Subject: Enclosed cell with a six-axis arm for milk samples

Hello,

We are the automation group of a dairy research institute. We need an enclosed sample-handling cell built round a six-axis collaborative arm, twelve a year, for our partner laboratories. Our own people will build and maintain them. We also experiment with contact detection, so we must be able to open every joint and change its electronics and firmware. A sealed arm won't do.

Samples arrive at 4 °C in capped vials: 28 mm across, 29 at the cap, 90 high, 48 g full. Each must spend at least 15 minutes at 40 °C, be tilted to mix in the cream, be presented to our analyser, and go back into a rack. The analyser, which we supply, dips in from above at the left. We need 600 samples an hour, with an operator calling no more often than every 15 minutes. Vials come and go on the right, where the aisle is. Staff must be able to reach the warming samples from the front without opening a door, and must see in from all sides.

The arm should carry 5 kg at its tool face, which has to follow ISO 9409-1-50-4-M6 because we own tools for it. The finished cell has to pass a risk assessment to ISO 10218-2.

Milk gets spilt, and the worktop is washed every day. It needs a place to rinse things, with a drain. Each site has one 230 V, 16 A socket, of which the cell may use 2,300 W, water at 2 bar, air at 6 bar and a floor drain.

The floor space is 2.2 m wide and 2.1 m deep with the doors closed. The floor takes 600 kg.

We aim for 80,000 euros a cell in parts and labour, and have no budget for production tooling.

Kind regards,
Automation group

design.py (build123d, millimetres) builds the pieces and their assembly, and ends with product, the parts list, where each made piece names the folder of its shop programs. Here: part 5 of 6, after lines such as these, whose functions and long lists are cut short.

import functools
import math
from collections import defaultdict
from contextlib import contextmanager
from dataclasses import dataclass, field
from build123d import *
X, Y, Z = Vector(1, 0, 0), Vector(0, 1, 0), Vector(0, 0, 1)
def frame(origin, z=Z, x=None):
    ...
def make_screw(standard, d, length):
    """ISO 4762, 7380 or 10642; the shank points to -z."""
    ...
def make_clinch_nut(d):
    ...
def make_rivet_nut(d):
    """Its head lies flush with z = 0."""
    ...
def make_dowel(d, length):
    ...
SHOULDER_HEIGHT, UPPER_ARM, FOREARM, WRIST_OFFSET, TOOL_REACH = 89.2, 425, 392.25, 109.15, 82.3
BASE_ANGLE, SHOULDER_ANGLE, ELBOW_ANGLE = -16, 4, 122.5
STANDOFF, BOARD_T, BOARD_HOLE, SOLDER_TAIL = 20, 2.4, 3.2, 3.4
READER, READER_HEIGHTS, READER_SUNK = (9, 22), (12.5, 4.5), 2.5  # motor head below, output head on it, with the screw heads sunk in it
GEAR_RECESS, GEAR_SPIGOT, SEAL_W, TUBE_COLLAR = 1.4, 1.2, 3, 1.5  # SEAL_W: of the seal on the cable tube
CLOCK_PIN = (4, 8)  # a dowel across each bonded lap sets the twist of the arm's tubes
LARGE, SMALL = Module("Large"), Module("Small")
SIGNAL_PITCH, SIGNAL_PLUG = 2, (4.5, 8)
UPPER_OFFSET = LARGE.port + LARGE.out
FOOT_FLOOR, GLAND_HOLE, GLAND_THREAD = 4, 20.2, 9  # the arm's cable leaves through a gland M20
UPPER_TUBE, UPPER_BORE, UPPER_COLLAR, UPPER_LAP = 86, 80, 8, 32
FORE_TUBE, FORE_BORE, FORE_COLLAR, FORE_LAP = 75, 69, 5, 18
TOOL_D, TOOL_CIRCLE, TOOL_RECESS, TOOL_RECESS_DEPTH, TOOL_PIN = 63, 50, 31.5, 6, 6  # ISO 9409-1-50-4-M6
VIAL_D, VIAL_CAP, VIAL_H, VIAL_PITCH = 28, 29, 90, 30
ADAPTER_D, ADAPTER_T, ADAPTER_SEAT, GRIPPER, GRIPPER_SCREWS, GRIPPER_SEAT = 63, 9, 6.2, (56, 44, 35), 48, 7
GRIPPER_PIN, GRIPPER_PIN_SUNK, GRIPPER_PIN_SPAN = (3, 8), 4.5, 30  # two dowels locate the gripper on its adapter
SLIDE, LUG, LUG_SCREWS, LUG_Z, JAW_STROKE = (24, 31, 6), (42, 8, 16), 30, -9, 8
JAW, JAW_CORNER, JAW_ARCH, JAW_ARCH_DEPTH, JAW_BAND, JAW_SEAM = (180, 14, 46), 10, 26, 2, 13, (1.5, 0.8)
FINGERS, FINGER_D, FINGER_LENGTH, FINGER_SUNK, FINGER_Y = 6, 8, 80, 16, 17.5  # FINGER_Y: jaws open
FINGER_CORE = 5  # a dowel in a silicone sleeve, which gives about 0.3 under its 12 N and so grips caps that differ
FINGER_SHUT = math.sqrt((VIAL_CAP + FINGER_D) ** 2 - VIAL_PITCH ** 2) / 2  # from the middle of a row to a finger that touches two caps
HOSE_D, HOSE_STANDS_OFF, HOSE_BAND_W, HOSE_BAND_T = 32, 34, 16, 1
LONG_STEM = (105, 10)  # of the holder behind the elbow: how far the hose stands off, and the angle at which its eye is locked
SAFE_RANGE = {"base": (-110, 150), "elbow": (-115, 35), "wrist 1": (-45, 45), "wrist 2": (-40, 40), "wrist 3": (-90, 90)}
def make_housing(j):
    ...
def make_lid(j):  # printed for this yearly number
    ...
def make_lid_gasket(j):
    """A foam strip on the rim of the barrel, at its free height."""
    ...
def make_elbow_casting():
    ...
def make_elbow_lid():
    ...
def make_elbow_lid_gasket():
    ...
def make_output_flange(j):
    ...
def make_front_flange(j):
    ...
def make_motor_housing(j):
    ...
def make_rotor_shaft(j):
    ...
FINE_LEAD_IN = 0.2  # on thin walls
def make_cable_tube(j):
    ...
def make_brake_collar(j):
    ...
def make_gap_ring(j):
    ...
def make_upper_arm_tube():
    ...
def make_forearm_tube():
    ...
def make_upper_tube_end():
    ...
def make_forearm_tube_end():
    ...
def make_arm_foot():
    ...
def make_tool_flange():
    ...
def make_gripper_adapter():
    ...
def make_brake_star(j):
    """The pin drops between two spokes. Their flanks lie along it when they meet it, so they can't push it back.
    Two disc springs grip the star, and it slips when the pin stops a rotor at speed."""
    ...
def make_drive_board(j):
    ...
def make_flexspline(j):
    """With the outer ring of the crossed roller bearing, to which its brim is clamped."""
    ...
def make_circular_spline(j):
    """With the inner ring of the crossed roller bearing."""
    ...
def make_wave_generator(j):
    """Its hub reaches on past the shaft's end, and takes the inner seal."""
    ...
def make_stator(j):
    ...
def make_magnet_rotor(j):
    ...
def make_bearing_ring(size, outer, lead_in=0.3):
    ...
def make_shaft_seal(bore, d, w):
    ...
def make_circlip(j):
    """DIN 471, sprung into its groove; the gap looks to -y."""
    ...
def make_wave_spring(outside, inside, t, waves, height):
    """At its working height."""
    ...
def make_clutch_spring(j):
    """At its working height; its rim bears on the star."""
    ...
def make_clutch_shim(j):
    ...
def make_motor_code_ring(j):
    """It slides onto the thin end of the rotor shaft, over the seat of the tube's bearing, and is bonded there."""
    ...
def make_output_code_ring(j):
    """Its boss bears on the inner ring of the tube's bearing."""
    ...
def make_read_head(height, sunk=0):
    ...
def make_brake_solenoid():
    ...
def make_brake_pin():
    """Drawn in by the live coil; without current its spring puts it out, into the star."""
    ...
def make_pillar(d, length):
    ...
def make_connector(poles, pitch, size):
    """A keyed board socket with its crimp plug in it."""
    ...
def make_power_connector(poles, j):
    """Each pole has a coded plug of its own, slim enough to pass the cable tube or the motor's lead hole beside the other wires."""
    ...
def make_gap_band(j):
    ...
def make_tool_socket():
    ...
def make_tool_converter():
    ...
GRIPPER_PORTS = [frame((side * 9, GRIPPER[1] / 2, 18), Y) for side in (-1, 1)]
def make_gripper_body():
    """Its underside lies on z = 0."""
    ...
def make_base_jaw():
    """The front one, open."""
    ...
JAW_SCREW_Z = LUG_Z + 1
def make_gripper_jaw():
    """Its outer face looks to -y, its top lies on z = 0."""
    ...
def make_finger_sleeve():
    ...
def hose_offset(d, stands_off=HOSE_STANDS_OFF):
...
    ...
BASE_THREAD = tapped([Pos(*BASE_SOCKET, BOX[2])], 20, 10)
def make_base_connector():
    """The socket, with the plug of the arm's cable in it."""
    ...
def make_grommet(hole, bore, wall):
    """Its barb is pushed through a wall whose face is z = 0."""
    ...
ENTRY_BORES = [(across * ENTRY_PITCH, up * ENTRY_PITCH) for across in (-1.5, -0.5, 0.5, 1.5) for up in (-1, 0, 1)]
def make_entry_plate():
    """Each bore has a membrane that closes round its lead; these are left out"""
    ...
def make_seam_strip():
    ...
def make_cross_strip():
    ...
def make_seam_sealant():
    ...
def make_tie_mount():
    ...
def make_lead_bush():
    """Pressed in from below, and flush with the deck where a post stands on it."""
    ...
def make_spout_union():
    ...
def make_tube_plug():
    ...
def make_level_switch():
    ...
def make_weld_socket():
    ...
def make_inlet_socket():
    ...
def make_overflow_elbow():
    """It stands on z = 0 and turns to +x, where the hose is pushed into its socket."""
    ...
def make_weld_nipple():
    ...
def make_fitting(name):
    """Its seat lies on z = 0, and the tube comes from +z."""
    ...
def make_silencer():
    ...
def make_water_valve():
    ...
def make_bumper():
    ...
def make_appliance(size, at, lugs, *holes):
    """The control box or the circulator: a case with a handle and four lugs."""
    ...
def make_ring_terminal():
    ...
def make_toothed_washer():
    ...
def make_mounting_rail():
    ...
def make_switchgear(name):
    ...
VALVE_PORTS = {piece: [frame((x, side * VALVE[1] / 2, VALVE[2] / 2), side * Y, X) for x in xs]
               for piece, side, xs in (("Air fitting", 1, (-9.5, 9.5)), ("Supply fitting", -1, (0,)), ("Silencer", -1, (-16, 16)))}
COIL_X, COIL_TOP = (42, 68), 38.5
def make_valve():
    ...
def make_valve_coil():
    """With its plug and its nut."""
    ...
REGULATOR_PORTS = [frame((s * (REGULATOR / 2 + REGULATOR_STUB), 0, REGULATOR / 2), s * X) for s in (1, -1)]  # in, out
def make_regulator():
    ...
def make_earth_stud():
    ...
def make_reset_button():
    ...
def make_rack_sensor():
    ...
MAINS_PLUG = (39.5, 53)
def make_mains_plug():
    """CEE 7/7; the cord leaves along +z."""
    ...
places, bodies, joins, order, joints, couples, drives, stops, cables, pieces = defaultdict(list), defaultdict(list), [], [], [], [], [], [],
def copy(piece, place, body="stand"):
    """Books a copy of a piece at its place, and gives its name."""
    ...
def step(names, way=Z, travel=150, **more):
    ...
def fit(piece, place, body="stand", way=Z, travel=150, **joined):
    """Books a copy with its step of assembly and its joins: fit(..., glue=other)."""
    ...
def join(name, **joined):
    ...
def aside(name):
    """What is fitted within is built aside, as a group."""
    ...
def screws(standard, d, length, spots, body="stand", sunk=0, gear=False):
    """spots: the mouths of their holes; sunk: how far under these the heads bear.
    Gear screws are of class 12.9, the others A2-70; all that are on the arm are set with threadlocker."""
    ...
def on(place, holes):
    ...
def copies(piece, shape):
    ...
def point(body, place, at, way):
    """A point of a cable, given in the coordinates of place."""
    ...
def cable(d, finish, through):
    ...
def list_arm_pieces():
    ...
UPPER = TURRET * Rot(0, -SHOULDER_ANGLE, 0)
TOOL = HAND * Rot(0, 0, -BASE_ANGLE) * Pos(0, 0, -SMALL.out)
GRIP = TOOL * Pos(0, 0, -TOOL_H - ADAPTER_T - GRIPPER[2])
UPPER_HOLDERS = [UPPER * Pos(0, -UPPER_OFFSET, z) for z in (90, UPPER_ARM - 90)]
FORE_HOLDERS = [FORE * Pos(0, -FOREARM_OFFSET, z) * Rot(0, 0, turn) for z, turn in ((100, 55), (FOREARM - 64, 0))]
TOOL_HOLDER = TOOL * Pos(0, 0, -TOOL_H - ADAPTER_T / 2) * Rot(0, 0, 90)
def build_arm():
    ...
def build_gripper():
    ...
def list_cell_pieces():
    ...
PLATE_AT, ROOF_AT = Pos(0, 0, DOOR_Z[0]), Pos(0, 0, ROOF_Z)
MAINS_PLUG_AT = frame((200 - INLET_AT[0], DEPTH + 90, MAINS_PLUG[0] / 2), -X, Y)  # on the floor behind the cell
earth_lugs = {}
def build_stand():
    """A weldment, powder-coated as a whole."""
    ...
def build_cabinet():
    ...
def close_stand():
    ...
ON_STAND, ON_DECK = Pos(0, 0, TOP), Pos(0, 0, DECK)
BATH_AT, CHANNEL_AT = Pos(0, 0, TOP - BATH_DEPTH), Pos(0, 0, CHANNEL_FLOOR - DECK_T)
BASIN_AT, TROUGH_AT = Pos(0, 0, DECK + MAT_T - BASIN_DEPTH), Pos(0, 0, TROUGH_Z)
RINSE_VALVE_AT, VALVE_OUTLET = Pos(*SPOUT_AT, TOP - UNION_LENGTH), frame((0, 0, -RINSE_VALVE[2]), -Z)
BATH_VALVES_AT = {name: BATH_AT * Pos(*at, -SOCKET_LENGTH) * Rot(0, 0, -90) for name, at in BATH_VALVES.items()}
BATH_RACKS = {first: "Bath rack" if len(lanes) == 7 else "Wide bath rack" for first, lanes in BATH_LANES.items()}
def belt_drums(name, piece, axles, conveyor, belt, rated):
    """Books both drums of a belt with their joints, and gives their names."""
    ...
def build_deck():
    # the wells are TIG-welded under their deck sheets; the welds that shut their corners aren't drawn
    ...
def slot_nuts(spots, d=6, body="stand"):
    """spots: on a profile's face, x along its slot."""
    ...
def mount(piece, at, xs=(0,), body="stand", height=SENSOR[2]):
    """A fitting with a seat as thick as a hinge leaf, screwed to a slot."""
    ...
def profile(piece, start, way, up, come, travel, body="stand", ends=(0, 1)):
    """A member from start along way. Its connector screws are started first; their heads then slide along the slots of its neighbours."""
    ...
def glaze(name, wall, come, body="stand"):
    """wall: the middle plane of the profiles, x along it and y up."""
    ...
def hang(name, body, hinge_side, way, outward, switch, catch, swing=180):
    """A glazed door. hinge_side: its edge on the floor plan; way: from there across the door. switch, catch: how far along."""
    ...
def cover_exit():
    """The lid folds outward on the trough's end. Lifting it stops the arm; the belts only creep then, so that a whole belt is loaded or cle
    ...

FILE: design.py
def build_guard():
    low, high, half = DECK + PROFILE / 2, EAVES + PROFILE / 2, PROFILE / 2
    left, right, rear = frame((-POST_X, 0, 0), X, Y), frame((POST_X, 0, 0), X, Y), frame((0, POST_Y[1], 0), -Y, X)

    def sill_and_post(piece, start, way, post_at):
        """Joined on the bench, where a key reaches the post's screw through the sill, and then bolted down."""
        with aside(f"{piece} and post"):
            sill = profile(piece, start, way, Z, Z, 60)
            profile("Mid post", post_at, Z, way, -way, (Vector(post_at) - Vector(start)).dot(way) + 70)
        step([f"@{piece} and post"], Z, 60)
        screws("ISO7380", 6, 40, on(sill, PROFILES[piece][1][1]), sunk=SILL_BOLT_SUNK)

    sill_and_post("Rear sill", (-REAR_HALF, POST_Y[1], low), X, (REAR_POST_X, POST_Y[1], SILL_TOP))
    profile("Cross top rail", (-REAR_HALF, POST_Y[1], high), X, Z, -X, 2 * HALF)
    glaze("Rear fixed", rear, -X)

    sill_and_post("Left sill", (-POST_X, WALL_START, low), Y, (-POST_X, MID_POST_Y, SILL_TOP))
    with aside("left raised rail and post"):
        profile("Left raised rail", (-POST_X, WALL_START, LEFT_RAIL_Z), Y, Z, Z, 60)
        profile("Short post", (-POST_X, LEFT_POST_Y, LEFT_RAIL_Z + half), Z, Y, -Y, LEFT_POST_Y + 30)
    step(["@left raised rail and post"], Z, GUARD_H)
    profile("Left top rail", (-POST_X, WALL_START, high), Y, Z, -Y, DEPTH)
    glaze("Left front", left, -Y)
    glaze("Left rear", left, Y)

    sill_and_post("Right sill", (POST_X, WALL_START, low), Y, (POST_X, RIGHT_POST_Y, SILL_TOP))
    profile("Long post", (POST_X, MID_POST_Y, DECK), Z, Y, Z, 60, ends=(1,))
    profile("Right raised rail", (POST_X, MID_POST_Y + half, RIGHT_RAIL_Z), Y, Z, Z, GUARD_H)
    profile("Right top rail", (POST_X, WALL_START, high), Y, Z, -Y, DEPTH)
    glaze("Right front", right, -Y)
    glaze("Right rear", right, Y)

    posts = [(fit(f"{side} corner post", frame((s * POST_X, y, DECK), Y, Z), travel=GUARD_H + 10), s, y) for side, s in (("Left", -1), ("Right", 1)) for y in POST_Y]
    profile("Cross top rail", (-REAR_HALF, POST_Y[0], high), X, Z, Z, 60)
    for post, s, y in posts:
        fit("Post cap", Pos(s * POST_X, y, DECK + GUARD_H), travel=20, press=post)
    inner = frame((PROFILE - HALF, 0, 0), X, Y)
    slot_nuts([inner * Pos(y, LEFT_RAIL_Z) * Rot(0, 0, 90 * (y == MID_POST_Y)) for y in KERB_SCREW_Y], 5)
    fit("Kerb plate", inner, travel=GUARD_H)
    screws("ISO7380", 5, 10, on(inner, SHEETS["Kerb plate"].holes[0]))

    hang("Left", "left door", (-POST_X, MID_POST_Y - half - LEAF_GAP, 0), -Y, -X, switch=200, catch=440, swing=178)  # the handle meets the pane
    hang("Right", "right door", (POST_X, MID_POST_Y - half - LEAF_GAP, 0), -Y, X, switch=110, catch=250, swing=129)  # it meets the exit lid
    hang("Rear", "rear left door", (REAR_POST_X + half + LEAF_GAP, POST_Y[1], 0), X, Y, switch=185, catch=490)
    hang("Rear", "rear right door", (REAR_HALF - LEAF_GAP, POST_Y[1], 0), -X, Y, switch=420, catch=515)
    cover_exit()

    for side, s in (("Left", -1), ("Right", 1)):
        at = frame((s * REAR_HALF, POST_Y[0], CURTAIN_Z), Z, -s * X)
        step([copy("Curtain housing", at), copy("Curtain window", at)], -s * X, 40)
        screws("ISO4762", 4, 50, [at * frame((CURTAIN[0], 0, z), X) for z in CURTAIN_SCREWS], sunk=8)
        fit(f"{side} curtain plug", at * Pos(CURTAIN_SOCKET, 0, CURTAIN[2] + 6), travel=30)
    front = frame((0, 0, 0), -Y, X)  # its pane follows the curtain, whose sockets and plugs lie behind it
    slot_nuts([front * Pos(x, high) for x in FRONT_PANE_X] + [front * Pos(s * POST_X, FRONT_PANE_Z) * Rot(0, 0, 90) for s in (-1, 1)], 5)
    fit("Front pane", front, way=-Y, travel=30)
    screws("ISO7380", 5, 16, on(front, SHEETS["Front pane"].holes[0]))
    at = Pos(-POST_X, TOWER_Y, DECK + GUARD_H) * Rot(0, 0, 90)
    mount("Tower stem", at, (-TOWER_SCREWS / 2, TOWER_SCREWS / 2))
    z = TOWER_STEM
    for piece, height in (("Tower base", TOWER_BASE), ("Green tier", TOWER_TIER), ("Amber tier", TOWER_TIER), ("Red tier", TOWER_TIER), ("Tower cap", TOWER_CAP)):
        fit(piece, at * Pos(0, 0, z), travel=20)
        z += height


def stand_in(piece, spots, carrier):
    names = [copy(piece, Pos(spot)) for spot in spots]
    if names:
        step(names, Z, 130)
    for name in names:
        join(name, rests=carrier)


def fill_channel():
    """The arm sets five vials down at the open right end of a lane while its sensor is clear, and the belt takes them on under the hood, to be sampled through the funnel.
    Then the belt runs back; the vials queue at the right end, and the arm takes them, five at a time, to the rack on the far belt."""
    floor, belt_top = Pos(0, 0, CHANNEL_FLOOR), DECK - CHANNEL_DEPTH
    conveyor, belts = copy("Lane frame", floor), [copy("Lane belt", floor * Pos(0, y)) for y in CHANNEL_Y]
    drums = [drum for name, y, belt in zip(("front lane", "rear lane"), CHANNEL_Y, belts)
             for drum in belt_drums(name, "Lane drum", [floor * frame((x, y, LANE_DRUM_Z), Y) for x in LANE_DRUM_X], conveyor, belt, 0.15)]
    step([conveyor, *belts, *drums], Z, 100)
    join(conveyor, rests="Channel-1")
    fit("Channel rack", floor * Pos(0, 0, CHANNEL_RACK_H - TRAY_T), travel=100, rests="Channel-1")
    for y, row, belt in zip(CHANNEL_Y, CHANNEL_VIALS, belts):
        stand_in("Vial", [(CHANNEL_FIRST_X + k * VIAL_PITCH, y, belt_top) for k in row], belt)
    fit("Lane stop", Pos(CHANNEL_FIRST_X + 5.5 * VIAL_PITCH, CHANNEL_Y[0], belt_top), travel=100, rests=belts[0])
    fit("Lane stop", floor * Pos(*END_STOP_AT, LANE_CHEEK_H) * Rot(0, 0, 90), travel=100, rests=conveyor)
    with aside("hood"):
        hood = fit("Hood", Pos(0, 0, DECK + HOOD_H - HOOD_T))
        fit("Funnel", Pos(0, 0, DECK + HOOD_H), glue=hood)
        fit("Hood end", frame((HOOD[0], 0, 0), X, Y), way=-X, travel=30, glue=hood)
    step(["@hood"], Z, 60)
    join(hood, rests="Left deck-1")


def lay_out_deck():
    floor = TOP - BATH_DEPTH + DECK_T
    for first, lanes in BATH_LANES.items():
        fit(BATH_RACKS[first], Pos(first, BATH_FIRST_Y, floor + BATH_RACK_H - TRAY_T), travel=110, rests="Bath-1")
        stand_in("Vial", [(first + lane * BATH_PITCH, BATH_FIRST_Y + k * VIAL_PITCH, floor) for lane, count in enumerate(lanes) for k in range(count)], "Bath-1")
    for name, y in RACK_Y.items():
        for x, lanes in RACKS[name].items():
            rack = fit("Belt rack", Pos(x, y, BELT_TOP), travel=130, rests=f"{name} belt-1")
            stand_in("Vial", [(x + (lane - (RACK_LANES - 1) / 2) * RACK_PITCH, y + (k - (ROW - 1) / 2) * VIAL_PITCH, BELT_TOP + RACK_FLOOR) for lane, row in enumerate(lanes) for k in row], rack)

    mat = fit("Mat", ON_DECK, travel=30, rests=["Left deck-1", "Front deck-1"])
    with aside("basin"):
        basin = fit("Basin", BASIN_AT)
        rim = fit("Basin rim", Pos(0, 0, DECK + MAT_T), weld=basin)
        fit("Weld socket", BASIN_AT * BASIN_DRAIN, way=-Z, weld=basin)
        fit("Hose fitting", BASIN_AT * BASIN_DRAIN * Pos(0, 0, SOCKET_LENGTH), way=-Z)
    step(["@basin"], Z, 130)
    join(rim, rests=mat)
    with aside("spout"):
        spout = fit("Spout", Pos(*SPOUT_AT, DECK))
        at = Pos(SPOUT_AT[0], SPOUT_AT[1] + SPOUT_REACH, DECK + SPOUT_TOP)
        bar = fit("Spray bar", at, way=Y, travel=20, weld=spout)
        for way in (-X, X):
            fit("Tube plug", at * frame(way * SPRAY_BAR[1] / 2, way), way=way, travel=20, press=bar)
    step(["@spout"], Z, 40)
    join(spout, press="Spout union-1")  # a collet and an O-ring grip it

    x0, y0, x1, y1 = BOTTLE_TRAY
    with aside("bottle tray"):
        tray_copy = fit("Bottle tray", Pos(0, 0, DECK + BUMPER[1]))
        bumpers = [fit("Bumper", Pos(x, y, DECK), way=-Z, travel=20, glue=tray_copy) for x in (x0 + 16, x1 - 16) for y in (y0 + 16, y1 - 16)]
    step(["@bottle tray"], Z, 40)
    for bumper in bumpers:
        join(bumper, rests="Front deck-1")
    x, z = (x0 + x1) / 2, DECK + BUMPER[1] + TRAY_T
    for y, kinds in zip(HOLDER_Y, ((None, "Bottle"), ("Bottle", "Clear bottle"))):
        holder = fit("Bottle holder", Pos(x, y, z), travel=40, rests=tray_copy)
        for side, kind in zip((-1, 1), kinds):
            if kind:
                stand_in(kind, [(x + side * BOTTLE_PITCH[0] / 2, y + k * BOTTLE_PITCH[1], z + HOLDER_BASE) for k in (-1, 0, 1)], holder)


# ---------------------------------------------------------------- cables, hoses and pipes of the cell
# In the cabinet they are bundled and tied to the stand; the ties are left out, and a lead of several cores is one cable

BEND, LEAD_D, CORD_D, WIRE_D, AIR_D, WATER_D = 3.05, 4, 9, 3, 4, 12  # bend radius over diameter; diameters
CORD_Z, PIPE_Z = 640, 715  # levels at which they cross the cabinet
WALL_Y, EARTH = PLATE[3] - DECK_T, "#9bc01e plastic"


def run(d, finish, *corners, body="stand", lead=()):
    """A cable along straight legs, with a round bend at each corner. lead: points on another body that come first."""
    corners = [Vector(c) for c in corners]
    ways = [(b - a).normalized() for a, b in zip(corners, corners[1:])]
    through = [*lead, [body, corners[0], ways[0]]]
    for corner, before, after in zip(corners[1:], ways, ways[1:]):
        cut = BEND * d * math.tan(math.radians(before.get_angle(after)) / 2)
        through += [[body, corner - before * cut, before], [body, corner + after * cut, after]]
    cable(d, finish, [*through, [body, corners[-1], ways[-1]]])


def terminal(name, x=0, side=1, back=40):
    """A terminal of a rail unit, on its top or, with side -1, underneath."""
    _, height, _, place, *_ = SWITCHGEAR[name]
    return Vector(RAIL_AT[0] + place + x, WALL_Y - back, DOOR_Z[0] + RAIL_AT[1] + side * height / 2)


def box_socket(k):
    return Vector(BOX_AT[0] + 46 + 16 * k, BOX_AT[1] + 90, DOOR_Z[0] + DECK_T + BOX[2])


def circulator_port(k):
    return Vector(CIRCULATOR_AT[0] + 50 * k, CIRCULATOR_AT[1] + 60, DOOR_Z[0] + DECK_T + CIRCULATOR[2])


def down_to(end, x, y, z, first=X):
    """From x, y across the level z, first along X or Y, and onto a terminal."""
    return [(x, y, z), (end.X, y, z) if first == X else (x, end.Y, z), (end.X, end.Y, z), end]


def bridge(d, finish, start, end, z):
    run(d, finish, start, (start.X, start.Y, z), (end.X, end.Y, z), end)


FREE_BORES = {name: iter(ENTRY_BORES) for name in ENTRIES}


def lead_in(entry, end, x, y):
    """From x, y across the level of a free bore of an entry plate, through it from behind, and onto a terminal."""
    across, up = next(FREE_BORES[entry])
    bore, behind, z = ENTRIES[entry] + across, ROOF[3] + 90 + across, ENTRY_Z + up
    return [(x, y, z), (x, behind, z), (bore, behind, z), (bore, ROOF[3] - 25, z), (end.X, end.Y, z), end]


RELAY_INPUTS = iter([terminal("Safety relay", x, back=back) for back in (72, 58, 44) for x in (-15, -5, 5, 15)])
BUS_INPUTS = iter([terminal("Bus module", x, back=back) for back in (46, 36) for x in (-15, -5, 5, 15)])
FIELD_TERMINALS = iter([terminal("Terminal block", 8 * k - 34, back=32) for k in range(7)])


def fuse(k, side, back):
    return terminal("Fuse terminals", FUSE_W * (k - (len(FUSES) - 1) / 2), side, back)

def wire_cabinet():
    x, z = -INLET_AT[0], SKIN_MID_Z + INLET_AT[1]
    inlet = terminal("Isolator")
    plug, entry = (MAINS_PLUG_AT * Pos(0, 0, MAINS_PLUG[1])).position, DOOR_Z[0] + WALL_ENTRY_Z
    run(CORD_D, "black rubber", plug, (x, plug.Y, plug.Z), (x, plug.Y, z), (x, PLATE[3] + 80, z), *down_to(inlet, x, PLATE[3] + 80, entry))
    for pole, colour in ((-1, "brown plastic"), (1, "blue plastic")):
        bridge(WIRE_D, colour, terminal("Isolator", 8 * pole, -1, 14), terminal("Power supply", 8 * pole, -1, 14), 342 - 4 * pole)
        bridge(WIRE_D, colour, terminal("Isolator", 10 + 4 * pole, -1), terminal("Heater relay", 4 * pole, -1), 300 + 4 * pole)
    start, end = terminal("Isolator", -9, -1), box_socket(0)
    run(CORD_D, "grey rubber", start, (start.X, start.Y, 270), (-100, end.Y, 270), (-100, end.Y, CORD_Z), (end.X, end.Y, CORD_Z), end)
    heater = terminal("Heater relay")
    run(CORD_D, "grey rubber", heater, (heater.X, heater.Y, HEATER_CORD_Z), *down_to(circulator_port(2), heater.X, PLATE[3] + 80, HEATER_CORD_Z))
    for core, x, side, z in ((start + CORD_D / 2 * X, 40, -1, 315), (terminal("Power supply", 15, -1, 24), 35, -1, 322), (heater - CORD_D / 2 * X, 40, 1, 490)):
        bridge(WIRE_D, EARTH, core, terminal("Terminal block", x, side, 24), z)  # earth of the control box, the rail supply and the circulator
    earth, stud = terminal("Terminal block", 30, -1, 16), (PLATE_AT * on_wall(*EARTH_AT) * Pos(-18, 0, 2.5)).position
    run(WIRE_D, EARTH, earth, earth - 25 * Z, (stud.X - 11, stud.Y, earth.Z - 25), (stud.X - 11, stud.Y, stud.Z), stud)
    bridge(WIRE_D, EARTH, inlet + CORD_D / 2 * X, terminal("Terminal block", 30, 1, 14), 540)  # the cord's earth core
    lug = earth_lugs["stand"].position
    run(WIRE_D, EARTH, lug, lug - 20 * X, *lead_in("terminals", terminal("Terminal block", 50, 1, 14), lug.X - 20, lug.Y))
    lug, y = earth_lugs["bath"].position, ROOF[3] + 40
    run(WIRE_D, EARTH, lug, lug - 20 * X, (lug.X - 20, y, lug.Z), *lead_in("terminals", terminal("Terminal block", 45, 1, 14), lug.X - 20, y))
    for k, (side, x, inward) in enumerate((("left", DOOR_X[0], X), ("right", DOOR_X[1], -X))):
        body, end, y, z = f"{side} cabinet door", terminal("Terminal block", 46 + 6 * k, -1, 20), PLATE[1] + 45 - 6 * k, DOOR_Z[0] + 45
        lug, x = earth_lugs[body].position, x + inward.X * 40
        loop = [[body, lug, -inward], [body, Vector(x, lug.Y + 25, lug.Z), Y]]  # it hangs in a bow beside the hinge
        run(WIRE_D, EARTH, (x, INSET + 60, z), (x, y, z), (end.X, y, z), (end.X, end.Y, z), end, lead=loop)

    plus, minus = "red plastic", "#1c3c8c plastic"  # 24 V and its return
    bridge(WIRE_D, plus, terminal("Power supply", -5, 1, 14), fuse(0, 1, 14), 505)
    bridge(WIRE_D, plus, terminal("Power supply", -5, 1, 24), terminal("Contactor", -12, 1, 24), 515)
    bridge(WIRE_D, plus, terminal("Contactor", 12, 1, 24), fuse(2, 1, 24), 480)
    bridge(WIRE_D, minus, terminal("Power supply", 5, 1, 19), terminal("Terminal block", -52, 1, 19), 530)
    for k, (_, unit, x) in enumerate(FUSES):
        bridge(WIRE_D, plus, fuse(k, -1, 9 + 4 * k), terminal(unit, x, -1, 9 + 4 * k), 356)
    for k, unit in enumerate(("Lane relay", "Bus module", "Safety relay")):
        bridge(WIRE_D, minus, terminal("Terminal block", 5 * k - 30, -1, 37), terminal(unit, 6, -1, 37), 348 - 7 * k)
    bridge(LEAD_D, "grey plastic", terminal("Safety relay", 10, -1, 50), terminal("Contactor", 0, -1, 50), 345)
    bridge(LEAD_D, "yellow plastic", terminal("Safety relay", 10, 1, 30), box_socket(1), CORD_Z + 15)
    bridge(LEAD_D, "grey plastic", terminal("Terminal block", 0, -1, 10), terminal("Heater relay", 0, -1, 10), 345)  # its coil, by way of the low level switch
    bridge(LEAD_D, "#6a3d9a plastic", terminal("Bus module", -18, 1, 26), box_socket(7), CORD_Z + 35)  # fieldbus
    bridge(LEAD_D, "grey plastic", terminal("Bus module", 0, 1, 26), terminal("Lane relay", -6, 1, 26), 490)
    bridge(LEAD_D + 3, "grey plastic", terminal("Bus module", 15, 1, 11), terminal("Terminal block", -42, 1, 11), 500)  # commands of rack belts, transfer and fill valve, and their signals

    plug, y = Vector(*BASE_SOCKET, box_socket(0).Z + BASE_PLUG_H), ARM_AT.Y - 130
    run(CORD_D, "black rubber", ARM_AT + GLAND_THREAD * Z, (ARM_AT.X, ARM_AT.Y, BASE_CABLE_Z), *down_to(plug, ARM_AT.X, y, BASE_CABLE_Z))
    coil = (PLATE_AT * on_wall(*VALVE_AT) * Pos(sum(COIL_X) / 2, COIL_TOP, VALVE[2] / 2)).position
    bridge(LEAD_D, "grey plastic", coil, box_socket(3), CORD_Z + 25)
    for k, port in enumerate(LEVEL_PORTS):
        (x, y, z), out = (BATH_AT * port * Pos(0, 0, SOCKET_LENGTH + SWITCH_HEAD)).position, 14 + 5 * k
        run(LEAD_D, "grey plastic", (x, y, z), (x + out, y, z), *lead_in("terminals", next(FIELD_TERMINALS), x + out, y))
    coil_end = lambda valve: (valve * Pos(RINSE_VALVE[0] / 2 + RINSE_COIL, 0, -RINSE_VALVE[2] / 2)).position
    coil = coil_end(RINSE_VALVE_AT)
    run(LEAD_D, "grey plastic", coil, coil + 75 * X, *lead_in("box", box_socket(6), coil.X + 75, coil.Y))
    for (entry, end), coil in zip((("terminals", next(FIELD_TERMINALS)), ("box", box_socket(4))), map(coil_end, BATH_VALVES_AT.values())):
        run(LEAD_D, "grey plastic", coil, coil - 25 * Y, coil - 25 * Y + 30 * X, *lead_in(entry, end, coil.X + 30, coil.Y - 25))
    floor = TROUGH_Z + DECK_T
    for at in INDEX_SENSORS + BRIDGE_SENSORS:
        run(LEAD_D, "black plastic", (*at, floor - RACK_SENSOR / 2), *lead_in("bus", next(BUS_INPUTS), *at))
    for at in INDEX_AT.values():
        run(LEAD_D, "grey plastic", (*at, floor - INDEX_STUD), *lead_in("bus", next(BUS_INPUTS), *at))
    for spot in LANE_SENSORS:
        tail, bend = ((CHANNEL_AT * spot * Pos(0, 0, LANE_SENSOR_OUT + RACK_SENSOR / 2 + more)).position for more in (0, 20))
        run(LEAD_D, "black plastic", tail, bend, *lead_in("bus", next(BUS_INPUTS), bend.X, bend.Y))
    (x, y), z = BELT_LEAD_HOLE, floor + DRUM_Z
    for k, cheek in ((-1, BELTS["Near"][1]), (1, BELTS["Far"][0])):
        run(LEAD_D + 1, "black rubber", (x, cheek, z), (x, y + 3 * k, z), *lead_in("terminals", next(FIELD_TERMINALS), x, y + 3 * k))
    (x, y), z = AXIS_LEAD_HOLE, floor + AXIS_TOP - AXIS[1] + AXIS_MOTOR[0] / 2
    run(LEAD_D + 1, "black rubber", (x, AXIS_AT[1] + AXIS_SPAN[1] + AXIS_MOTOR[1], z), (x, y, z), *lead_in("terminals", next(FIELD_TERMINALS), x, y))
    x, y, z = (CHANNEL_AT * CHANNEL_LEAD * Pos(0, 0, 27)).position
    run(LEAD_D, "black rubber", (LANE_FRAME_X[1], y, z), (x, y, z), (x, ARM_AT.Y, z), *lead_in("bus", terminal("Lane relay", 6), x, ARM_AT.Y))


def wire_guard():
    high, inner = EAVES + PROFILE / 2, REAR_HALF
    for s, colour in ((-1, "orange plastic"), (1, "black plastic")):
        plug, (x, y), loop = s * (inner - CURTAIN_SOCKET), CURTAIN_LEAD, CURTAIN_Z + CURTAIN[2] + 100
        run(LEAD_D, colour, (plug, POST_Y[0], CURTAIN_Z + CURTAIN[2] + 6 + PLUG_H), (plug, POST_Y[0], loop), (s * x, POST_Y[0], loop), (s * x, POST_Y[0], loop - 40), (s * x, y, loop - 70),
            (s * x, y, LEG_HOLE_Z), (s * (INSIDE - 40), y, LEG_HOLE_Z), (s * (INSIDE - 40), y + 55, LEG_HOLE_Z), *lead_in("relay", next(RELAY_INPUTS), s * (INSIDE - 40), y + 55))
        for lead, (y, z), x in (("yellow plastic", STOP_AT, s * (INSIDE - 34)), ("grey plastic", RESET_AT, s * (INSIDE - 20))):
            run(LEAD_D, lead, (s * (HALF - INSET - PANEL_BACK - 47), y, z), (x, y, z), *lead_in("relay", next(RELAY_INPUTS), x, y))
    (x, y), switch = EXIT_LEAD, Vector(POST_X, WALL_END - SENSOR[2] / 2, EXIT_SWITCH_Z - SENSOR[0] / 2)
    run(LEAD_D, "black plastic", switch, switch - 6 * Z, (x, y, DECK + 12), (x, y, LEG_HOLE_Z), (INSIDE - 40, y, LEG_HOLE_Z), *lead_in("relay", next(RELAY_INPUTS), INSIDE - 40, y))

    def down_post(face, inward, wing, hole, entry, end, behind=0):
        """Into the slot of a post, down one of its wings, out again and through a hole in the deck. behind: it keeps so far back until it is under the racks."""
        face, aside_by, deep = Vector(face), Z.cross(inward) * wing, inward * (REAR_HALF - CURTAIN_LEAD[0])
        hole = Vector(hole) + aside_by / 2
        slot = [(face + inward * 3, EAVES - 15), (face + deep, EAVES - 50), (face + deep + aside_by, EAVES - 90), (face + deep + aside_by, DECK + 260), (face + deep, DECK + 220),
                (face + deep, DECK + 190), (face + inward * 15, DECK + 150), (hole - inward * behind, DECK + 70)]
        slot += [(hole - inward * behind, BELT_TOP - 15), (hole, BELT_TOP - 50)] if behind else []
        return [*[p + Z * z for p, z in slot], *lead_in(entry, end, hole.X, hole.Y)]

    for s, side in ((-1, "left"), (1, "right")):
        switch = places["Door switch"][s > 0].position
        x = s * (inner - 3)
        run(LEAD_D, "orange plastic", (x, switch.Y + SENSOR[0] / 2, high), (x, MID_POST_Y, high), *down_post((s * inner, MID_POST_Y), -s * X, 5.5, LEAD_HOLES[side], "relay", next(RELAY_INPUTS)))
    run(LEAD_D, "black plastic", (8 - POST_X, TOWER_Y, DECK + GUARD_H + 15), (7 - inner, TOWER_Y, DECK + GUARD_H + 15), (7 - inner, TOWER_Y, high), (3 - inner, MID_POST_Y, EAVES + 5),
        *down_post((-inner, MID_POST_Y), X, -5.5, LEAD_HOLES["left"], "box", box_socket(5))[1:])
    y = WALL_END - 3
    near, far = (place.position.X - SENSOR[0] / 2 for place in places["Door switch"][2:4])
    over = [(far, y, high), (far - 25, y, high), (far - 25, y, high + 26), (REAR_POST_X, y, high + 26)]
    for wing, corners in ((5.5, [(near, y, high), (REAR_POST_X, y, high)]), (-5.5, over)):
        run(LEAD_D, "black plastic", *corners, *down_post((REAR_POST_X, WALL_END), -Y, wing, LEAD_HOLES["rear"], "relay", next(RELAY_INPUTS), BEHIND_RACKS))


def tube_stop(name, seat):
    """Where the tube bottoms in a push-in fitting."""
    *_, height, depth, _, _ = FITTINGS[name]
    return (seat * Pos(0, 0, height - depth)).position


def lay_pipes():
    """Air and fresh water come up from the floor, and the drains go down to it."""
    valve, behind = PLATE_AT * on_wall(*VALVE_AT), PLATE[3] + 60
    for k, outlet, port in zip((-1, 1), VALVE_PORTS["Air fitting"], GRIPPER_PORTS):
        end, x, y = tube_stop("Air fitting", valve * outlet), HOSE_TAIL.X + 4 * k, HOSE_TAIL.Y
        run(AIR_D, "blue plastic", (x, y, HOSE_TAIL.Z), *lead_in("box", end + 55 * Z - 40 * Y, x, y), end + 55 * Z, end)
        mouth, eye = (GRIP * port).position, (TOOL_HOLDER * Pos(hose_offset(ADAPTER_D), 0, 0)).position
        run(AIR_D, "blue plastic", (mouth.X, eye.Y, eye.Z), (mouth.X, eye.Y, mouth.Z), mouth + 2 * Y, body="hand")
    inlet, outlet = ((PLATE_AT * on_wall(*REGULATOR_AT) * port * Pos(0, 0, -REGULATOR_STUB)).position for port in REGULATOR_PORTS)
    entry, supply = (PLATE_AT * AIR_ENTRY).position, tube_stop("Supply fitting", valve * VALVE_PORTS["Supply fitting"][0])
    run(AIR_D + 2, "blue plastic", inlet, (entry.X, inlet.Y, inlet.Z), (entry.X, behind, inlet.Z), (entry.X, behind, 0))
    run(AIR_D + 2, "blue plastic", outlet, (supply.X, outlet.Y, outlet.Z), (supply.X, outlet.Y, outlet.Z + 40), supply - 50 * Z, supply)
    run(SPOUT_D, "white plastic", tube_stop("Rinse fitting", RINSE_VALVE_AT * VALVE_OUTLET), (*SPOUT_AT, 0))
    flow = tube_stop("Hose fitting", BATH_AT * BATH_INLET * Pos(0, 0, INLET_LENGTH))
    suction, *drains = [tube_stop("Hose fitting", port * Pos(0, 0, SOCKET_LENGTH)) for port in (BATH_AT * BATH_RETURN, BASIN_AT * BASIN_DRAIN, CHANNEL_AT * CHANNEL_DRAIN)]
    run(WATER_D, "clear", flow, flow - 65 * X, *down_to(circulator_port(-1), flow.X - 65, flow.Y, PIPE_Z))
    run(WATER_D, "clear", suction, (suction.X, suction.Y, CORD_Z), (*tuple(circulator_port(0))[:2], CORD_Z), circulator_port(0))
    overflow = (BATH_AT * BATH_OVERFLOW * Pos(OVERFLOW_LEG + 4, 0, OVERFLOW_OUT)).position
    run(WASTE_D, "grey plastic", overflow, overflow + OVERFLOW_WAY * (WASTE_Y - overflow.Y) / OVERFLOW_WAY.Y, (overflow.X, WASTE_Y, 0))
    for drain in drains:
        run(WATER_D, "clear", drain, (drain.X, drain.Y, 0))
    for valve, finish in zip(BATH_VALVES_AT.values(), ("white plastic", "clear")):
        start, level = tube_stop("Hose fitting", valve * VALVE_OUTLET), PIPE_Z - 35
        run(WATER_D, finish, start, (start.X, start.Y, level), (start.X, behind, level), (start.X, behind, 0))


def lay_hose():
    # the joints can turn further than the hose allows: SAFE_RANGE is locked in the control box as its safety limits, and binds jogging and hand guiding too
    # the corrugated hose along the arm; the gripper's two air lines run on inside it, and are drawn only up to its ends
    eye = lambda body, holder, d, way=Z: point(body, holder, (hose_offset(d), 0, 0), way)
    deck = lambda at, way: point("stand", Pos(*HOSE_HOLE, DECK), at, way)
    elbow = lambda body, at, way: point(body, UPPER * Pos(0, 0, UPPER_ARM), at, way)  # a wide bow behind the elbow's lid
    cable(HOSE_D, "#1c1d24 plastic", [
        ["stand", HOSE_TAIL, Z], ["stand", HOSE_TAIL + 85 * Z, Z], deck((0, 0, -10), Z), deck((0, 0, 3), Z), deck((6, -55, 38), (0.1, -1, -0.1)), deck((-18, -145, 19), (-1, -0.7, 0)),
        point("upper arm", UPPER, (hose_offset(UPPER_TUBE) + 10, -UPPER_OFFSET, -35), Z), eye("upper arm", UPPER_HOLDERS[0], UPPER_TUBE), eye("upper arm", UPPER_HOLDERS[1], UPPER_TUBE),
        elbow("upper arm", (77, -74, 2), (-0.05, 1, 0.4)), elbow("forearm", (73, 9, -2), (0, 1, -0.5)), elbow("forearm", (11, 119, 0), (-1, 0.5, 0.45)),
        elbow("forearm", (-64, 121, 24), (-1, -0.4, 0.2)), point("forearm", FORE_HOLDERS[0] * hose_eye(FORE_TUBE, *LONG_STEM), (0, 0, 0), Z), eye("forearm", FORE_HOLDERS[1], FORE_TUBE),
        point("wrist 1", TOOL, (-5, 60, 152), (-1, 0.1, 0)), point("wrist 2", TOOL, (-76, 85, 75), -Z), eye("hand", TOOL_HOLDER, ADAPTER_D, (0, -0.15, -1))])


def reach(x, y, z, turn):
    """Joint values that put the finger tips at x, y, z with the tool straight down and the jaws turned so far from the front."""
    dx, dy = x - ARM_AT.X, y - ARM_AT.Y
    out = math.sqrt(dx * dx + dy * dy - WRIST_OFFSET ** 2)
    least = SAFE_RANGE["base"][0]
    base = (math.degrees(math.atan2(dy, dx) - math.atan2(-WRIST_OFFSET, -out)) - BASE_ANGLE - least) % 360 + least
    r, h = out - SMALL.out - SMALL.port, z + FINGER_TIPS + TOOL_REACH - ARM_AT.Z - SHOULDER_HEIGHT
    bend = math.acos((r * r + h * h - UPPER_ARM ** 2 - FOREARM ** 2) / (2 * UPPER_ARM * FOREARM))
    shoulder = math.degrees(math.atan2(r, h) - math.atan2(FOREARM * math.sin(bend), UPPER_ARM + FOREARM * math.cos(bend))) - SHOULDER_ANGLE
    elbow = math.degrees(bend) - ELBOW_ANGLE
    return {name: round(v, 2) for name, v in {"base": base, "shoulder": shoulder, "elbow": elbow, "wrist 1": shoulder + elbow, "wrist 3": turn - base}.items()}


FINGER_TIPS = ADAPTER_T + GRIPPER[2] + JAW_SCREW_Z - LUG_Z + JAW[2] + FINGER_LENGTH - FINGER_SUNK


def work_cycle():
    """Takes five vials from the belt, rocks them to mix the milk, and sets them into a free lane of the bath. The pusher makes its stroke meanwhile."""
    pick, drop, clear = (INDEX_AT["Near"][0] + 1.5 * RACK_PITCH, RACK_Y["Near"] + 2.5 * VIAL_PITCH), (max(BATH_LANES) + BATH_PITCH, BATH_FIRST_Y + 7 * VIAL_PITCH), DECK + 190
    on_caps = FINGER_Y - FINGER_SHUT
    moves = [(reach(*pick, clear - 90, -90), 0.7), (reach(*pick, BELT_TOP + 70, -90), 0.4), ({"front jaw": round(on_caps - 0.4, 1)}, 0.3),
             (reach(*pick, BELT_TOP + 96, -90), 0.2), (reach(*pick, clear, -90), 0.4),
             ({**reach(-330, 480, clear + 60, 90), "wrist 2": 35, "pusher": PUSHER_STROKE}, 0.9), ({"wrist 2": -35}, 0.5), ({**reach(*drop, clear, 90), "wrist 2": 0, "pusher": 0}, 0.9),
             (reach(*drop, DECK - 30, 90), 0.5), ({"front jaw": 0}, 0.3), (reach(*drop, clear, 90), 0.5), (dict.fromkeys(("base", "shoulder", "elbow", "wrist 1", "wrist 3"), 0), 1.2)]
    assert all(low <= move.get(joint, 0) <= high for move, _ in moves for joint, (low, high) in SAFE_RANGE.items())
    return [{"move": move, "seconds": seconds} for move, seconds in moves]


if __name__ == "__main__":
    list_arm_pieces()
    list_cell_pieces()
    build_stand()
    build_cabinet()
    build_deck()
    fill_channel()
    build_arm()
    build_gripper()
    build_guard()
    close_stand()
    lay_out_deck()
    lay_hose()
    wire_cabinet()
    wire_guard()
    lay_pipes()
    assembly = Compound(children=[
        *copies("Leg", make_tube("Leg")),  # Leg
        *copies("Foot plate", make_sheet("Foot plate")),  # Foot plate
        *copies("Plate rail", make_tube("Plate rail")),  # Plate rail
        *copies("Rear side rail", make_tube("Rear side rail")),  # Rear side rail
        *copies("Front side rail", make_tube("Front side rail")),  # Front side rail
        *copies("Front sill rail", make_tube("Front sill rail")),  # Front sill rail
        *copies("Rear sill rail", make_tube("Rear sill rail")),  # Rear sill rail
        *copies("Cross rail", make_tube("Cross rail")),  # Cross rail
        *copies("Front waist rail", make_tube("Front waist rail")),  # Front waist rail
        *copies("Deck rail", make_tube("Deck rail")),  # Deck rail
        *copies("Rear rail", make_tube("Rear rail")),  # Rear rail
        *copies("Arm beam", make_tube("Arm beam")),  # Arm beam
        *copies("Trough bearer", make_tube("Trough bearer")),  # Trough bearer
        *copies("Upper mullion", make_tube("Upper mullion")),  # Upper mullion
        *copies("Door mullion", make_tube("Door mullion")),  # Door mullion
        *copies("Lock bar", make_lock_bar()),  # Lock bar
        *copies("Column foot", make_sheet("Column foot")),  # Column foot
        *copies("Column", make_tube("Column")),  # Column
        *copies("Arm plate", make_arm_plate()),  # Arm plate
        *copies("Panel tab", make_sheet("Panel tab")),  # Panel tab
        *copies("Rivet nut M5", make_rivet_nut(5)),  # Rivet nut M5
        *copies("Rivet nut M6", make_rivet_nut(6)),  # Rivet nut M6
        *copies("Leg grommet", make_grommet(LEG_HOLE, 15, TUBE_WALL)),  # Leg grommet
        *copies("Levelling foot", make_levelling_foot()),  # Levelling foot
        *copies("Lock nut", make_nut(16)),  # Lock nut
        *copies("Earth stud", make_earth_stud()),  # Earth stud
        *copies("Earth terminal", make_ring_terminal()),  # Earth terminal
        *copies("Toothed washer", make_toothed_washer()),  # Toothed washer
        *copies("Earth nut", make_nut(4)),  # Earth nut
        *copies("Base connector", make_base_connector()),  # Base connector
        *copies("Foot pin", make_dowel(*FOOT_PIN)),  # Foot pin
        *copies("Diamond pin", make_diamond_pin()),  # Diamond pin
        *copies("Electrical plate", make_sheet("Electrical plate")),  # Electrical plate
        *copies("Clinch nut M5", make_clinch_nut(5)),  # Clinch nut M5
        *copies("Clinch nut M4", make_clinch_nut(4)),  # Clinch nut M4
        *copies("Clinch nut M3", make_clinch_nut(3)),  # Clinch nut M3
        *copies("Clinch nut M6", make_clinch_nut(6)),  # Clinch nut M6
        *copies("Control box", make_appliance(BOX, BOX_AT, BOX_LUGS, BASE_THREAD)),  # Control box
        *copies("Circulator", make_appliance(CIRCULATOR, CIRCULATOR_AT, CIRCULATOR_LUGS)),  # Circulator
        *copies("Mounting rail", make_mounting_rail()),  # Mounting rail
        *copies("Isolator", make_switchgear("Isolator")),  # Isolator
        *copies("Power supply", make_switchgear("Power supply")),  # Power supply
        *copies("Safety relay", make_switchgear("Safety relay")),  # Safety relay
        *copies("Contactor", make_switchgear("Contactor")),  # Contactor
        *copies("Fuse terminals", make_switchgear("Fuse terminals")),  # Fuse terminals
        *copies("Bus module", make_switchgear("Bus module")),  # Bus module
        *copies("Lane relay", make_switchgear("Lane relay")),  # Lane relay
        *copies("Terminal block", make_switchgear("Terminal block")),  # Terminal block
        *copies("Heater relay", make_switchgear("Heater relay")),  # Heater relay
        *copies("Valve", make_valve()),  # Valve
        *copies("Valve coil", make_valve_coil()),  # Valve coil
        *copies("Air fitting", make_fitting("Air fitting")),  # Air fitting
        *copies("Supply fitting", make_fitting("Supply fitting")),  # Supply fitting
        *copies("Silencer", make_silencer()),  # Silencer
        *copies("Regulator", make_regulator()),  # Regulator
        *copies("Lead grommet", make_grommet(LEAD_HOLE, 12, DECK_T)),  # Lead grommet
        *copies("Mains gland", make_mains_gland()),  # Mains gland
        *copies("Gland nut", make_nut(20)),  # Gland nut
        *copies("Partition", make_sheet("Partition")),  # Partition
        *copies("Drip roof", make_sheet("Drip roof")),  # Drip roof
        *copies("Entry plate", make_entry_plate()),  # Entry plate
        *copies("Base grommet", make_grommet(ARM_PLATE_HOLE, CORD_D + 0.2, TRAY_T)),  # Base grommet
        *copies("Trough", make_sheet("Trough")),  # Trough
        *copies("Rack sensor", make_rack_sensor()),  # Rack sensor
        *copies("Sensor nut", make_nut(12)),  # Sensor nut
        *copies("Index solenoid", make_index_solenoid()),  # Index solenoid
        *copies("Index pin", make_index_pin()),  # Index pin
        *copies("Near belt frame", make_belt_frame("Near")),  # Near belt frame
        *copies("Near belt", make_belt("Near")),  # Near belt
        *copies("Near drum", make_drum("Near")),  # Near drum
        *copies("Far belt frame", make_belt_frame("Far")),  # Far belt frame
        *copies("Far belt", make_belt("Far")),  # Far belt
        *copies("Far drum", make_drum("Far")),  # Far drum
        *copies("Transfer axis", make_transfer_axis()),  # Transfer axis
        *copies("Transfer carriage", make_transfer_carriage()),  # Transfer carriage

        *copies("Bridge pillar", make_pillar(5, BELT_H - BRIDGE_T)),  # Bridge pillar
        *copies("Transfer bridge", make_sheet("Transfer bridge")),  # Transfer bridge
        *copies("Pusher", make_sheet("Pusher")),  # Pusher
        *copies("Front deck", make_sheet("Front deck")),  # Front deck
        *copies("Bath", make_sheet("Bath")),  # Bath
        *copies("Mat stop", make_sheet("Mat stop")),  # Mat stop
        *copies("Rack pin", make_rack_pin()),  # Rack pin
        *copies("Weld socket", make_weld_socket()),  # Weld socket
        *copies("Inlet socket", make_inlet_socket()),  # Inlet socket
        *copies("Overflow elbow", make_overflow_elbow()),  # Overflow elbow
        *copies("Weld nipple", make_weld_nipple()),  # Weld nipple
        *copies("Fill valve", make_water_valve()),  # Fill valve
        *copies("Drain valve", make_water_valve()),  # Drain valve
        *copies("Hose fitting", make_fitting("Hose fitting")),  # Hose fitting
        *copies("Level switch", make_level_switch()),  # Level switch
        *copies("Lead bush", make_lead_bush()),  # Lead bush
        *copies("Left deck", make_sheet("Left deck")),  # Left deck
        *copies("Channel", make_sheet("Channel")),  # Channel
        *copies("Spout union", make_spout_union()),  # Spout union
        *copies("Rinse valve", make_water_valve()),  # Rinse valve
        *copies("Rinse fitting", make_fitting("Rinse fitting")),  # Rinse fitting
        *copies("Right deck", make_sheet("Right deck")),  # Right deck
        *copies("Seam strap", make_sheet("Seam strap")),  # Seam strap
        *copies("Tie mount", make_tie_mount()),  # Tie mount
        *copies("Seam strip", make_seam_strip()),  # Seam strip
        *copies("Cross strip", make_cross_strip()),  # Cross strip
        *copies("Seam sealant", make_seam_sealant()),  # Seam sealant
        *copies("Hose grommet", make_grommet(HOSE_D + 8, HOSE_D + 1, DECK_T)),  # Hose grommet
        *copies("Column seal", make_sheet("Column seal")),  # Column seal
        *copies("Rear cover", make_sheet("Rear cover")),  # Rear cover
        *copies("Rear deck strip", make_sheet("Rear deck strip")),  # Rear deck strip
        *copies("Lane frame", make_lane_frame()),  # Lane frame
        *copies("Lane belt", make_lane_belt()),  # Lane belt
        *copies("Lane drum", make_lane_drum()),  # Lane drum
        *copies("Channel rack", make_sheet("Channel rack")),  # Channel rack
        *copies("Vial", make_vial()),  # Vial
        *copies("Lane stop", make_lane_stop()),  # Lane stop
        *copies("Hood", make_sheet("Hood")),  # Hood
        *copies("Hood end", make_sheet("Hood end")),  # Hood end
        *copies("Funnel", make_sheet("Funnel")),  # Funnel
        *copies("Large motor housing", make_motor_housing(LARGE)),  # Large motor housing
        *copies("Large stator", make_stator(LARGE)),  # Large stator
        *copies("Large preload spring", make_wave_spring(*LARGE.preload, LARGE.preload_h)),  # Large preload spring
        *copies("Large rotor shaft", make_rotor_shaft(LARGE)),  # Large rotor shaft
        *copies("Large magnet rotor", make_magnet_rotor(LARGE)),  # Large magnet rotor
        *copies("Large bearing inner ring", make_bearing_ring(LARGE.bearing_size, outer=False)),  # Large bearing inner ring
        *copies("Large bearing outer ring", make_bearing_ring(LARGE.bearing_size, outer=True)),  # Large bearing outer ring
        *copies("Large front flange", make_front_flange(LARGE)),  # Large front flange
        *copies("Large shaft seal", make_shaft_seal(LARGE.seal_bore, LARGE.seal_d, LARGE.seal_w)),  # Large shaft seal
        *copies("Large output flange", make_output_flange(LARGE)),  # Large output flange
        *copies("Large cable tube", make_cable_tube(LARGE)),  # Large cable tube
        *copies("Large drive board", make_drive_board(LARGE)),  # Large drive board
        *copies("Large harness connector", make_power_connector(4, LARGE)),  # Large harness connector
        *copies("Large motor connector", make_power_connector(3, LARGE)),  # Large motor connector
        *copies("Brake connector", make_connector(2, SIGNAL_PITCH, SIGNAL_PLUG)),  # Brake connector
        *copies("Encoder connector", make_connector(4, SIGNAL_PITCH, SIGNAL_PLUG)),  # Encoder connector
        *copies("Large housing", make_housing(LARGE)),  # Large housing
        *copies("Large flexspline", make_flexspline(LARGE)),  # Large flexspline
        *copies("Large circular spline", make_circular_spline(LARGE)),  # Large circular spline
        *copies("Large wave generator", make_wave_generator(LARGE)),  # Large wave generator
        *copies("Large gap ring", make_gap_ring(LARGE)),  # Large gap ring
        *copies("Large brake star", make_brake_star(LARGE)),  # Large brake star
        *copies("Large clutch spring", make_clutch_spring(LARGE)),  # Large clutch spring
        *copies("Large motor encoder ring", make_motor_code_ring(LARGE)),  # Large motor encoder ring
        *copies("Large output encoder ring", make_output_code_ring(LARGE)),  # Large output encoder ring
        *copies("Large tube seal", make_shaft_seal(LARGE.tube_d, LARGE.wave_bore, SEAL_W)),  # Large tube seal
        *copies("Large brake collar", make_brake_collar(LARGE)),  # Large brake collar
        *copies("Large clutch shim", make_clutch_shim(LARGE)),  # Large clutch shim
        *copies("Large circlip", make_circlip(LARGE)),  # Large circlip
        *copies("Large tube bearing inner ring", make_bearing_ring(LARGE.tube_bearing_size, False, FINE_LEAD_IN)),  # Large tube bearing inner ring
        *copies("Large tube bearing outer ring", make_bearing_ring(LARGE.tube_bearing_size, True, FINE_LEAD_IN)),  # Large tube bearing outer ring
        *copies("Brake solenoid", make_brake_solenoid()),  # Brake solenoid
        *copies("Brake pin", make_brake_pin()),  # Brake pin
        *copies("Motor encoder head", make_read_head(READER_HEIGHTS[0])),  # Motor encoder head
        *copies("Output encoder head", make_read_head(READER_HEIGHTS[1], READER_SUNK)),  # Output encoder head
        *copies("Standoff", make_pillar(3, STANDOFF)),  # Standoff
        *copies("Small motor housing", make_motor_housing(SMALL)),  # Small motor housing
        *copies("Small stator", make_stator(SMALL)),  # Small stator
        *copies("Small preload spring", make_wave_spring(*SMALL.preload, SMALL.preload_h)),  # Small preload spring
        *copies("Small rotor shaft", make_rotor_shaft(SMALL)),  # Small rotor shaft
        *copies("Small magnet rotor", make_magnet_rotor(SMALL)),  # Small magnet rotor
        *copies("Small bearing inner ring", make_bearing_ring(SMALL.bearing_size, outer=False)),  # Small bearing inner ring
        *copies("Small bearing outer ring", make_bearing_ring(SMALL.bearing_size, outer=True)),  # Small bearing outer ring
        *copies("Small front flange", make_front_flange(SMALL)),  # Small front flange
        *copies("Small shaft seal", make_shaft_seal(SMALL.seal_bore, SMALL.seal_d, SMALL.seal_w)),  # Small shaft seal
        *copies("Small output flange", make_output_flange(SMALL)),  # Small output flange
        *copies("Small cable tube", make_cable_tube(SMALL)),  # Small cable tube
        *copies("Small drive board", make_drive_board(SMALL)),  # Small drive board
        *copies("Small harness connector", make_power_connector(4, SMALL)),  # Small harness connector
        *copies("Small motor connector", make_power_connector(3, SMALL)),  # Small motor connector
        *copies("Small housing", make_housing(SMALL)),  # Small housing
        *copies("Small flexspline", make_flexspline(SMALL)),  # Small flexspline
        *copies("Small circular spline", make_circular_spline(SMALL)),  # Small circular spline
        *copies("Small wave generator", make_wave_generator(SMALL)),  # Small wave generator
        *copies("Small gap ring", make_gap_ring(SMALL)),  # Small gap ring
        *copies("Small brake star", make_brake_star(SMALL)),  # Small brake star
        *copies("Small clutch spring", make_clutch_spring(SMALL)),  # Small clutch spring
        *copies("Small motor encoder ring", make_motor_code_ring(SMALL)),  # Small motor encoder ring
        *copies("Small output encoder ring", make_output_code_ring(SMALL)),  # Small output encoder ring
        *copies("Small tube seal", make_shaft_seal(SMALL.tube_d, SMALL.wave_bore, SEAL_W)),  # Small tube seal
        *copies("Small brake collar", make_brake_collar(SMALL)),  # Small brake collar
        *copies("Small clutch shim", make_clutch_shim(SMALL)),  # Small clutch shim
        *copies("Small circlip", make_circlip(SMALL)),  # Small circlip
        *copies("Small tube bearing inner ring", make_bearing_ring(SMALL.tube_bearing_size, False, FINE_LEAD_IN)),  # Small tube bearing inner ring
        *copies("Small tube bearing outer ring", make_bearing_ring(SMALL.tube_bearing_size, True, FINE_LEAD_IN)),  # Small tube bearing outer ring
        *copies("Upper arm tube", make_upper_arm_tube()),  # Upper arm tube
        *copies("Upper arm hose holder", make_hose_holder(UPPER_TUBE, HOSE_BAND_W)),  # Upper arm hose holder
        *copies("Upper tube end", make_upper_tube_end()),  # Upper tube end
        *copies("Elbow casting", make_elbow_casting()),  # Elbow casting
        *copies("Forearm tube", make_forearm_tube()),  # Forearm tube
        *copies("Long hose holder", make_hose_holder(FORE_TUBE, HOSE_BAND_W, *LONG_STEM)),  # Long hose holder
        *copies("Forearm hose holder", make_hose_holder(FORE_TUBE, HOSE_BAND_W)),  # Forearm hose holder
        *copies("Forearm tube end", make_forearm_tube_end()),  # Forearm tube end
        *copies("Clock pin", make_dowel(*CLOCK_PIN)),  # Clock pin
        *copies("Tool flange", make_tool_flange()),  # Tool flange
        *copies("Tool socket", make_tool_socket()),  # Tool socket
        *copies("Tool converter", make_tool_converter()),  # Tool converter
        *copies("Arm foot", make_arm_foot()),  # Arm foot
        *copies("Arm gland", make_mains_gland()),  # Arm gland
        *copies("Large gap band", make_gap_band(LARGE)),  # Large gap band
        *copies("Small gap band", make_gap_band(SMALL)),  # Small gap band
        *copies("Large lid gasket", make_lid_gasket(LARGE)),  # Large lid gasket
        *copies("Large lid", make_lid(LARGE)),  # Large lid
        *copies("Small lid gasket", make_lid_gasket(SMALL)),  # Small lid gasket
        *copies("Small lid", make_lid(SMALL)),  # Small lid
        *copies("Elbow lid gasket", make_elbow_lid_gasket()),  # Elbow lid gasket
        *copies("Elbow lid", make_elbow_lid()),  # Elbow lid
        *copies("Gripper adapter", make_gripper_adapter()),  # Gripper adapter
        *copies("Tool pin", make_dowel(TOOL_PIN, 12)),  # Tool pin
        *copies("Gripper pin", make_dowel(*GRIPPER_PIN)),  # Gripper pin
        *copies("Tool hose holder", make_hose_holder(ADAPTER_D, ADAPTER_T - 1)),  # Tool hose holder
        *copies("Gripper body", make_gripper_body()),  # Gripper body
        *copies("Front base jaw", make_base_jaw()),  # Front base jaw
        *copies("Rear base jaw", make_base_jaw()),  # Rear base jaw
        *copies("Gripper jaw", make_gripper_jaw()),  # Gripper jaw
        *copies("Finger", make_dowel(FINGER_CORE, FINGER_LENGTH)),  # Finger
        *copies("Finger sleeve", make_finger_sleeve()),  # Finger sleeve
        *copies("Rear sill", make_profile("Rear sill")),  # Rear sill
        *copies("Mid post", make_profile("Mid post")),  # Mid post
        *copies("Cross top rail", make_profile("Cross top rail")),  # Cross top rail
        *copies("Rear fixed pane", make_pane("Rear fixed")),  # Rear fixed pane
        *copies("Rear fixed gasket", make_gasket("Rear fixed")),  # Rear fixed gasket
        *copies("Left sill", make_profile("Left sill")),  # Left sill
        *copies("Left raised rail", make_profile("Left raised rail")),  # Left raised rail
        *copies("Short post", make_profile("Short post")),  # Short post
        *copies("Left top rail", make_profile("Left top rail")),  # Left top rail
        *copies("Left front pane", make_pane("Left front")),  # Left front pane
        *copies("Left front gasket", make_gasket("Left front")),  # Left front gasket
        *copies("Left rear pane", make_pane("Left rear")),  # Left rear pane
        *copies("Left rear gasket", make_gasket("Left rear")),  # Left rear gasket
        *copies("Right sill", make_profile("Right sill")),  # Right sill
        *copies("Long post", make_profile("Long post")),  # Long post
        *copies("Right raised rail", make_profile("Right raised rail")),  # Right raised rail
        *copies("Right top rail", make_profile("Right top rail")),  # Right top rail
        *copies("Right front pane", make_pane("Right front")),  # Right front pane
        *copies("Right front gasket", make_gasket("Right front")),  # Right front gasket
        *copies("Right rear pane", make_pane("Right rear")),  # Right rear pane
        *copies("Right rear gasket", make_gasket("Right rear")),  # Right rear gasket
        *copies("Left corner post", make_profile("Left corner post")),  # Left corner post
        *copies("Right corner post", make_profile("Right corner post")),  # Right corner post
        *copies("Post cap", make_post_cap()),  # Post cap
        *copies("Slot nut M5", make_slot_nut(5)),  # Slot nut M5
        *copies("Kerb plate", make_sheet("Kerb plate")),  # Kerb plate
        *copies("Front pane", make_sheet("Front pane")),  # Front pane
        *copies("Short stile", make_profile("Short stile")),  # Short stile
        *copies("Left door rail", make_profile("Left door rail")),  # Left door rail
        *copies("Left door pane", make_pane("Left door")),  # Left door pane
        *copies("Left door gasket", make_gasket("Left door")),  # Left door gasket
        *copies("Slot nut M6", make_slot_nut(6)),  # Slot nut M6
        *copies("Door handle", make_door_handle()),  # Door handle
        *copies("Door actuator", make_sensor_block()),  # Door actuator
        *copies("Door strike", make_door_strike()),  # Door strike
        *copies("Fixed hinge leaf", make_hinge_leaf(moving=False)),  # Fixed hinge leaf
        *copies("Moving hinge leaf", make_hinge_leaf(moving=True)),  # Moving hinge leaf
        *copies("Door switch", make_sensor_block()),  # Door switch
        *copies("Door catch", make_door_catch()),  # Door catch
        *copies("Long stile", make_profile("Long stile")),  # Long stile
        *copies("Right door rail", make_profile("Right door rail")),  # Right door rail
        *copies("Right door pane", make_pane("Right door")),  # Right door pane
        *copies("Right door gasket", make_gasket("Right door")),  # Right door gasket
        *copies("Rear door rail", make_profile("Rear door rail")),  # Rear door rail
        *copies("Rear door pane", make_pane("Rear door")),  # Rear door pane
        *copies("Rear door gasket", make_gasket("Rear door")),  # Rear door gasket
        *copies("Exit plate", make_sheet("Exit plate")),  # Exit plate
        *copies("Exit lid", make_sheet("Exit lid")),  # Exit lid
        *copies("Curtain housing", make_curtain_housing()),  # Curtain housing
        *copies("Curtain window", make_curtain_window()),  # Curtain window
        *copies("Left curtain plug", make_curtain_plug()),  # Left curtain plug
        *copies("Right curtain plug", make_curtain_plug()),  # Right curtain plug
        *copies("Tower stem", make_tower_stem()),  # Tower stem
        *copies("Tower base", make_tower_base()),  # Tower base
        *copies("Green tier", make_tower_tier()),  # Green tier
        *copies("Amber tier", make_tower_tier()),  # Amber tier
        *copies("Red tier", make_tower_tier()),  # Red tier
        *copies("Tower cap", make_tower_tier(TOWER_CAP)),  # Tower cap
        *copies("Filler panel", make_sheet("Filler panel")),  # Filler panel
        *copies("Left cabinet door", make_sheet("Left cabinet door")),  # Left cabinet door
        *copies("Lock housing", make_lock_housing()),  # Lock housing
        *copies("Lock plug", make_lock_plug()),  # Lock plug
        *copies("Barrel nut", make_nut(22)),  # Barrel nut
        *copies("Hinge nut", make_nut(6)),  # Hinge nut
        *copies("Lid washer", make_lid_washer()),  # Lid washer
        *copies("Lid nut", make_lid_nut()),  # Lid nut
        *copies("Lock cam", make_lock_cam()),  # Lock cam
        *copies("Right cabinet door", make_sheet("Right cabinet door")),  # Right cabinet door
        *copies("Upper panel", make_sheet("Upper panel")),  # Upper panel
        *copies("Lower panel", make_sheet("Lower panel")),  # Lower panel
        *copies("Front side skin", make_sheet("Front side skin")),  # Front side skin
        *copies("Stop button", make_stop_body()),  # Stop button
        *copies("Stop button head", make_stop_head()),  # Stop button head
        *copies("Button nut", make_nut(22)),  # Button nut
        *copies("Reset button", make_reset_button()),  # Reset button
        *copies("Rear left skin", make_sheet("Rear left skin")),  # Rear left skin
        *copies("Rear right skin", make_sheet("Rear right skin")),  # Rear right skin
        *copies("Rear skin", make_sheet("Rear skin")),  # Rear skin
        *copies("Mains plug", make_mains_plug()),  # Mains plug
        *copies("Bath rack", make_sheet("Bath rack")),  # Bath rack
        *copies("Wide bath rack", make_sheet("Wide bath rack")),  # Wide bath rack
        *copies("Belt rack", make_belt_rack()),  # Belt rack
        *copies("Mat", make_sheet("Mat")),  # Mat
        *copies("Basin", make_sheet("Basin")),  # Basin
        *copies("Basin rim", make_sheet("Basin rim")),  # Basin rim
        *copies("Spout", make_spout()),  # Spout
        *copies("Spray bar", make_spray_bar()),  # Spray bar
        *copies("Tube plug", make_tube_plug()),  # Tube plug
        *copies("Bottle tray", make_sheet("Bottle tray")),  # Bottle tray
        *copies("Bumper", make_bumper()),  # Bumper
        *copies("Bottle holder", make_bottle_holder()),  # Bottle holder
        *copies("Bottle", make_bottle()),  # Bottle
        *copies("Clear bottle", make_bottle()),  # Clear bottle
        *copies("Button screw M5x10", make_screw("ISO7380", 5, 10)),  # Button screw M5x10
        *copies("Button screw M4x6", make_screw("ISO7380", 4, 6)),  # Button screw M4x6
        *copies("Cap screw M3x25", make_screw("ISO4762", 3, 25)),  # Cap screw M3x25
        *copies("Cap screw M4x45", make_screw("ISO4762", 4, 45)),  # Cap screw M4x45
        *copies("Button screw M5x16", make_screw("ISO7380", 5, 16)),  # Button screw M5x16
        *copies("Gear screw M4x35", make_screw("ISO4762", 4, 35)),  # Gear screw M4x35
        *copies("Gear screw M4x16", make_screw("ISO4762", 4, 16)),  # Gear screw M4x16
        *copies("Cap screw M2.5x8", make_screw("ISO4762", 2.5, 8)),  # Cap screw M2.5x8
        *copies("Cap screw M2.5x20", make_screw("ISO4762", 2.5, 20)),  # Cap screw M2.5x20
        *copies("Button screw M3x6", make_screw("ISO7380", 3, 6)),  # Button screw M3x6
        *copies("Gear screw M3x25", make_screw("ISO4762", 3, 25)),  # Gear screw M3x25
        *copies("Gear screw M3x10", make_screw("ISO4762", 3, 10)),  # Gear screw M3x10
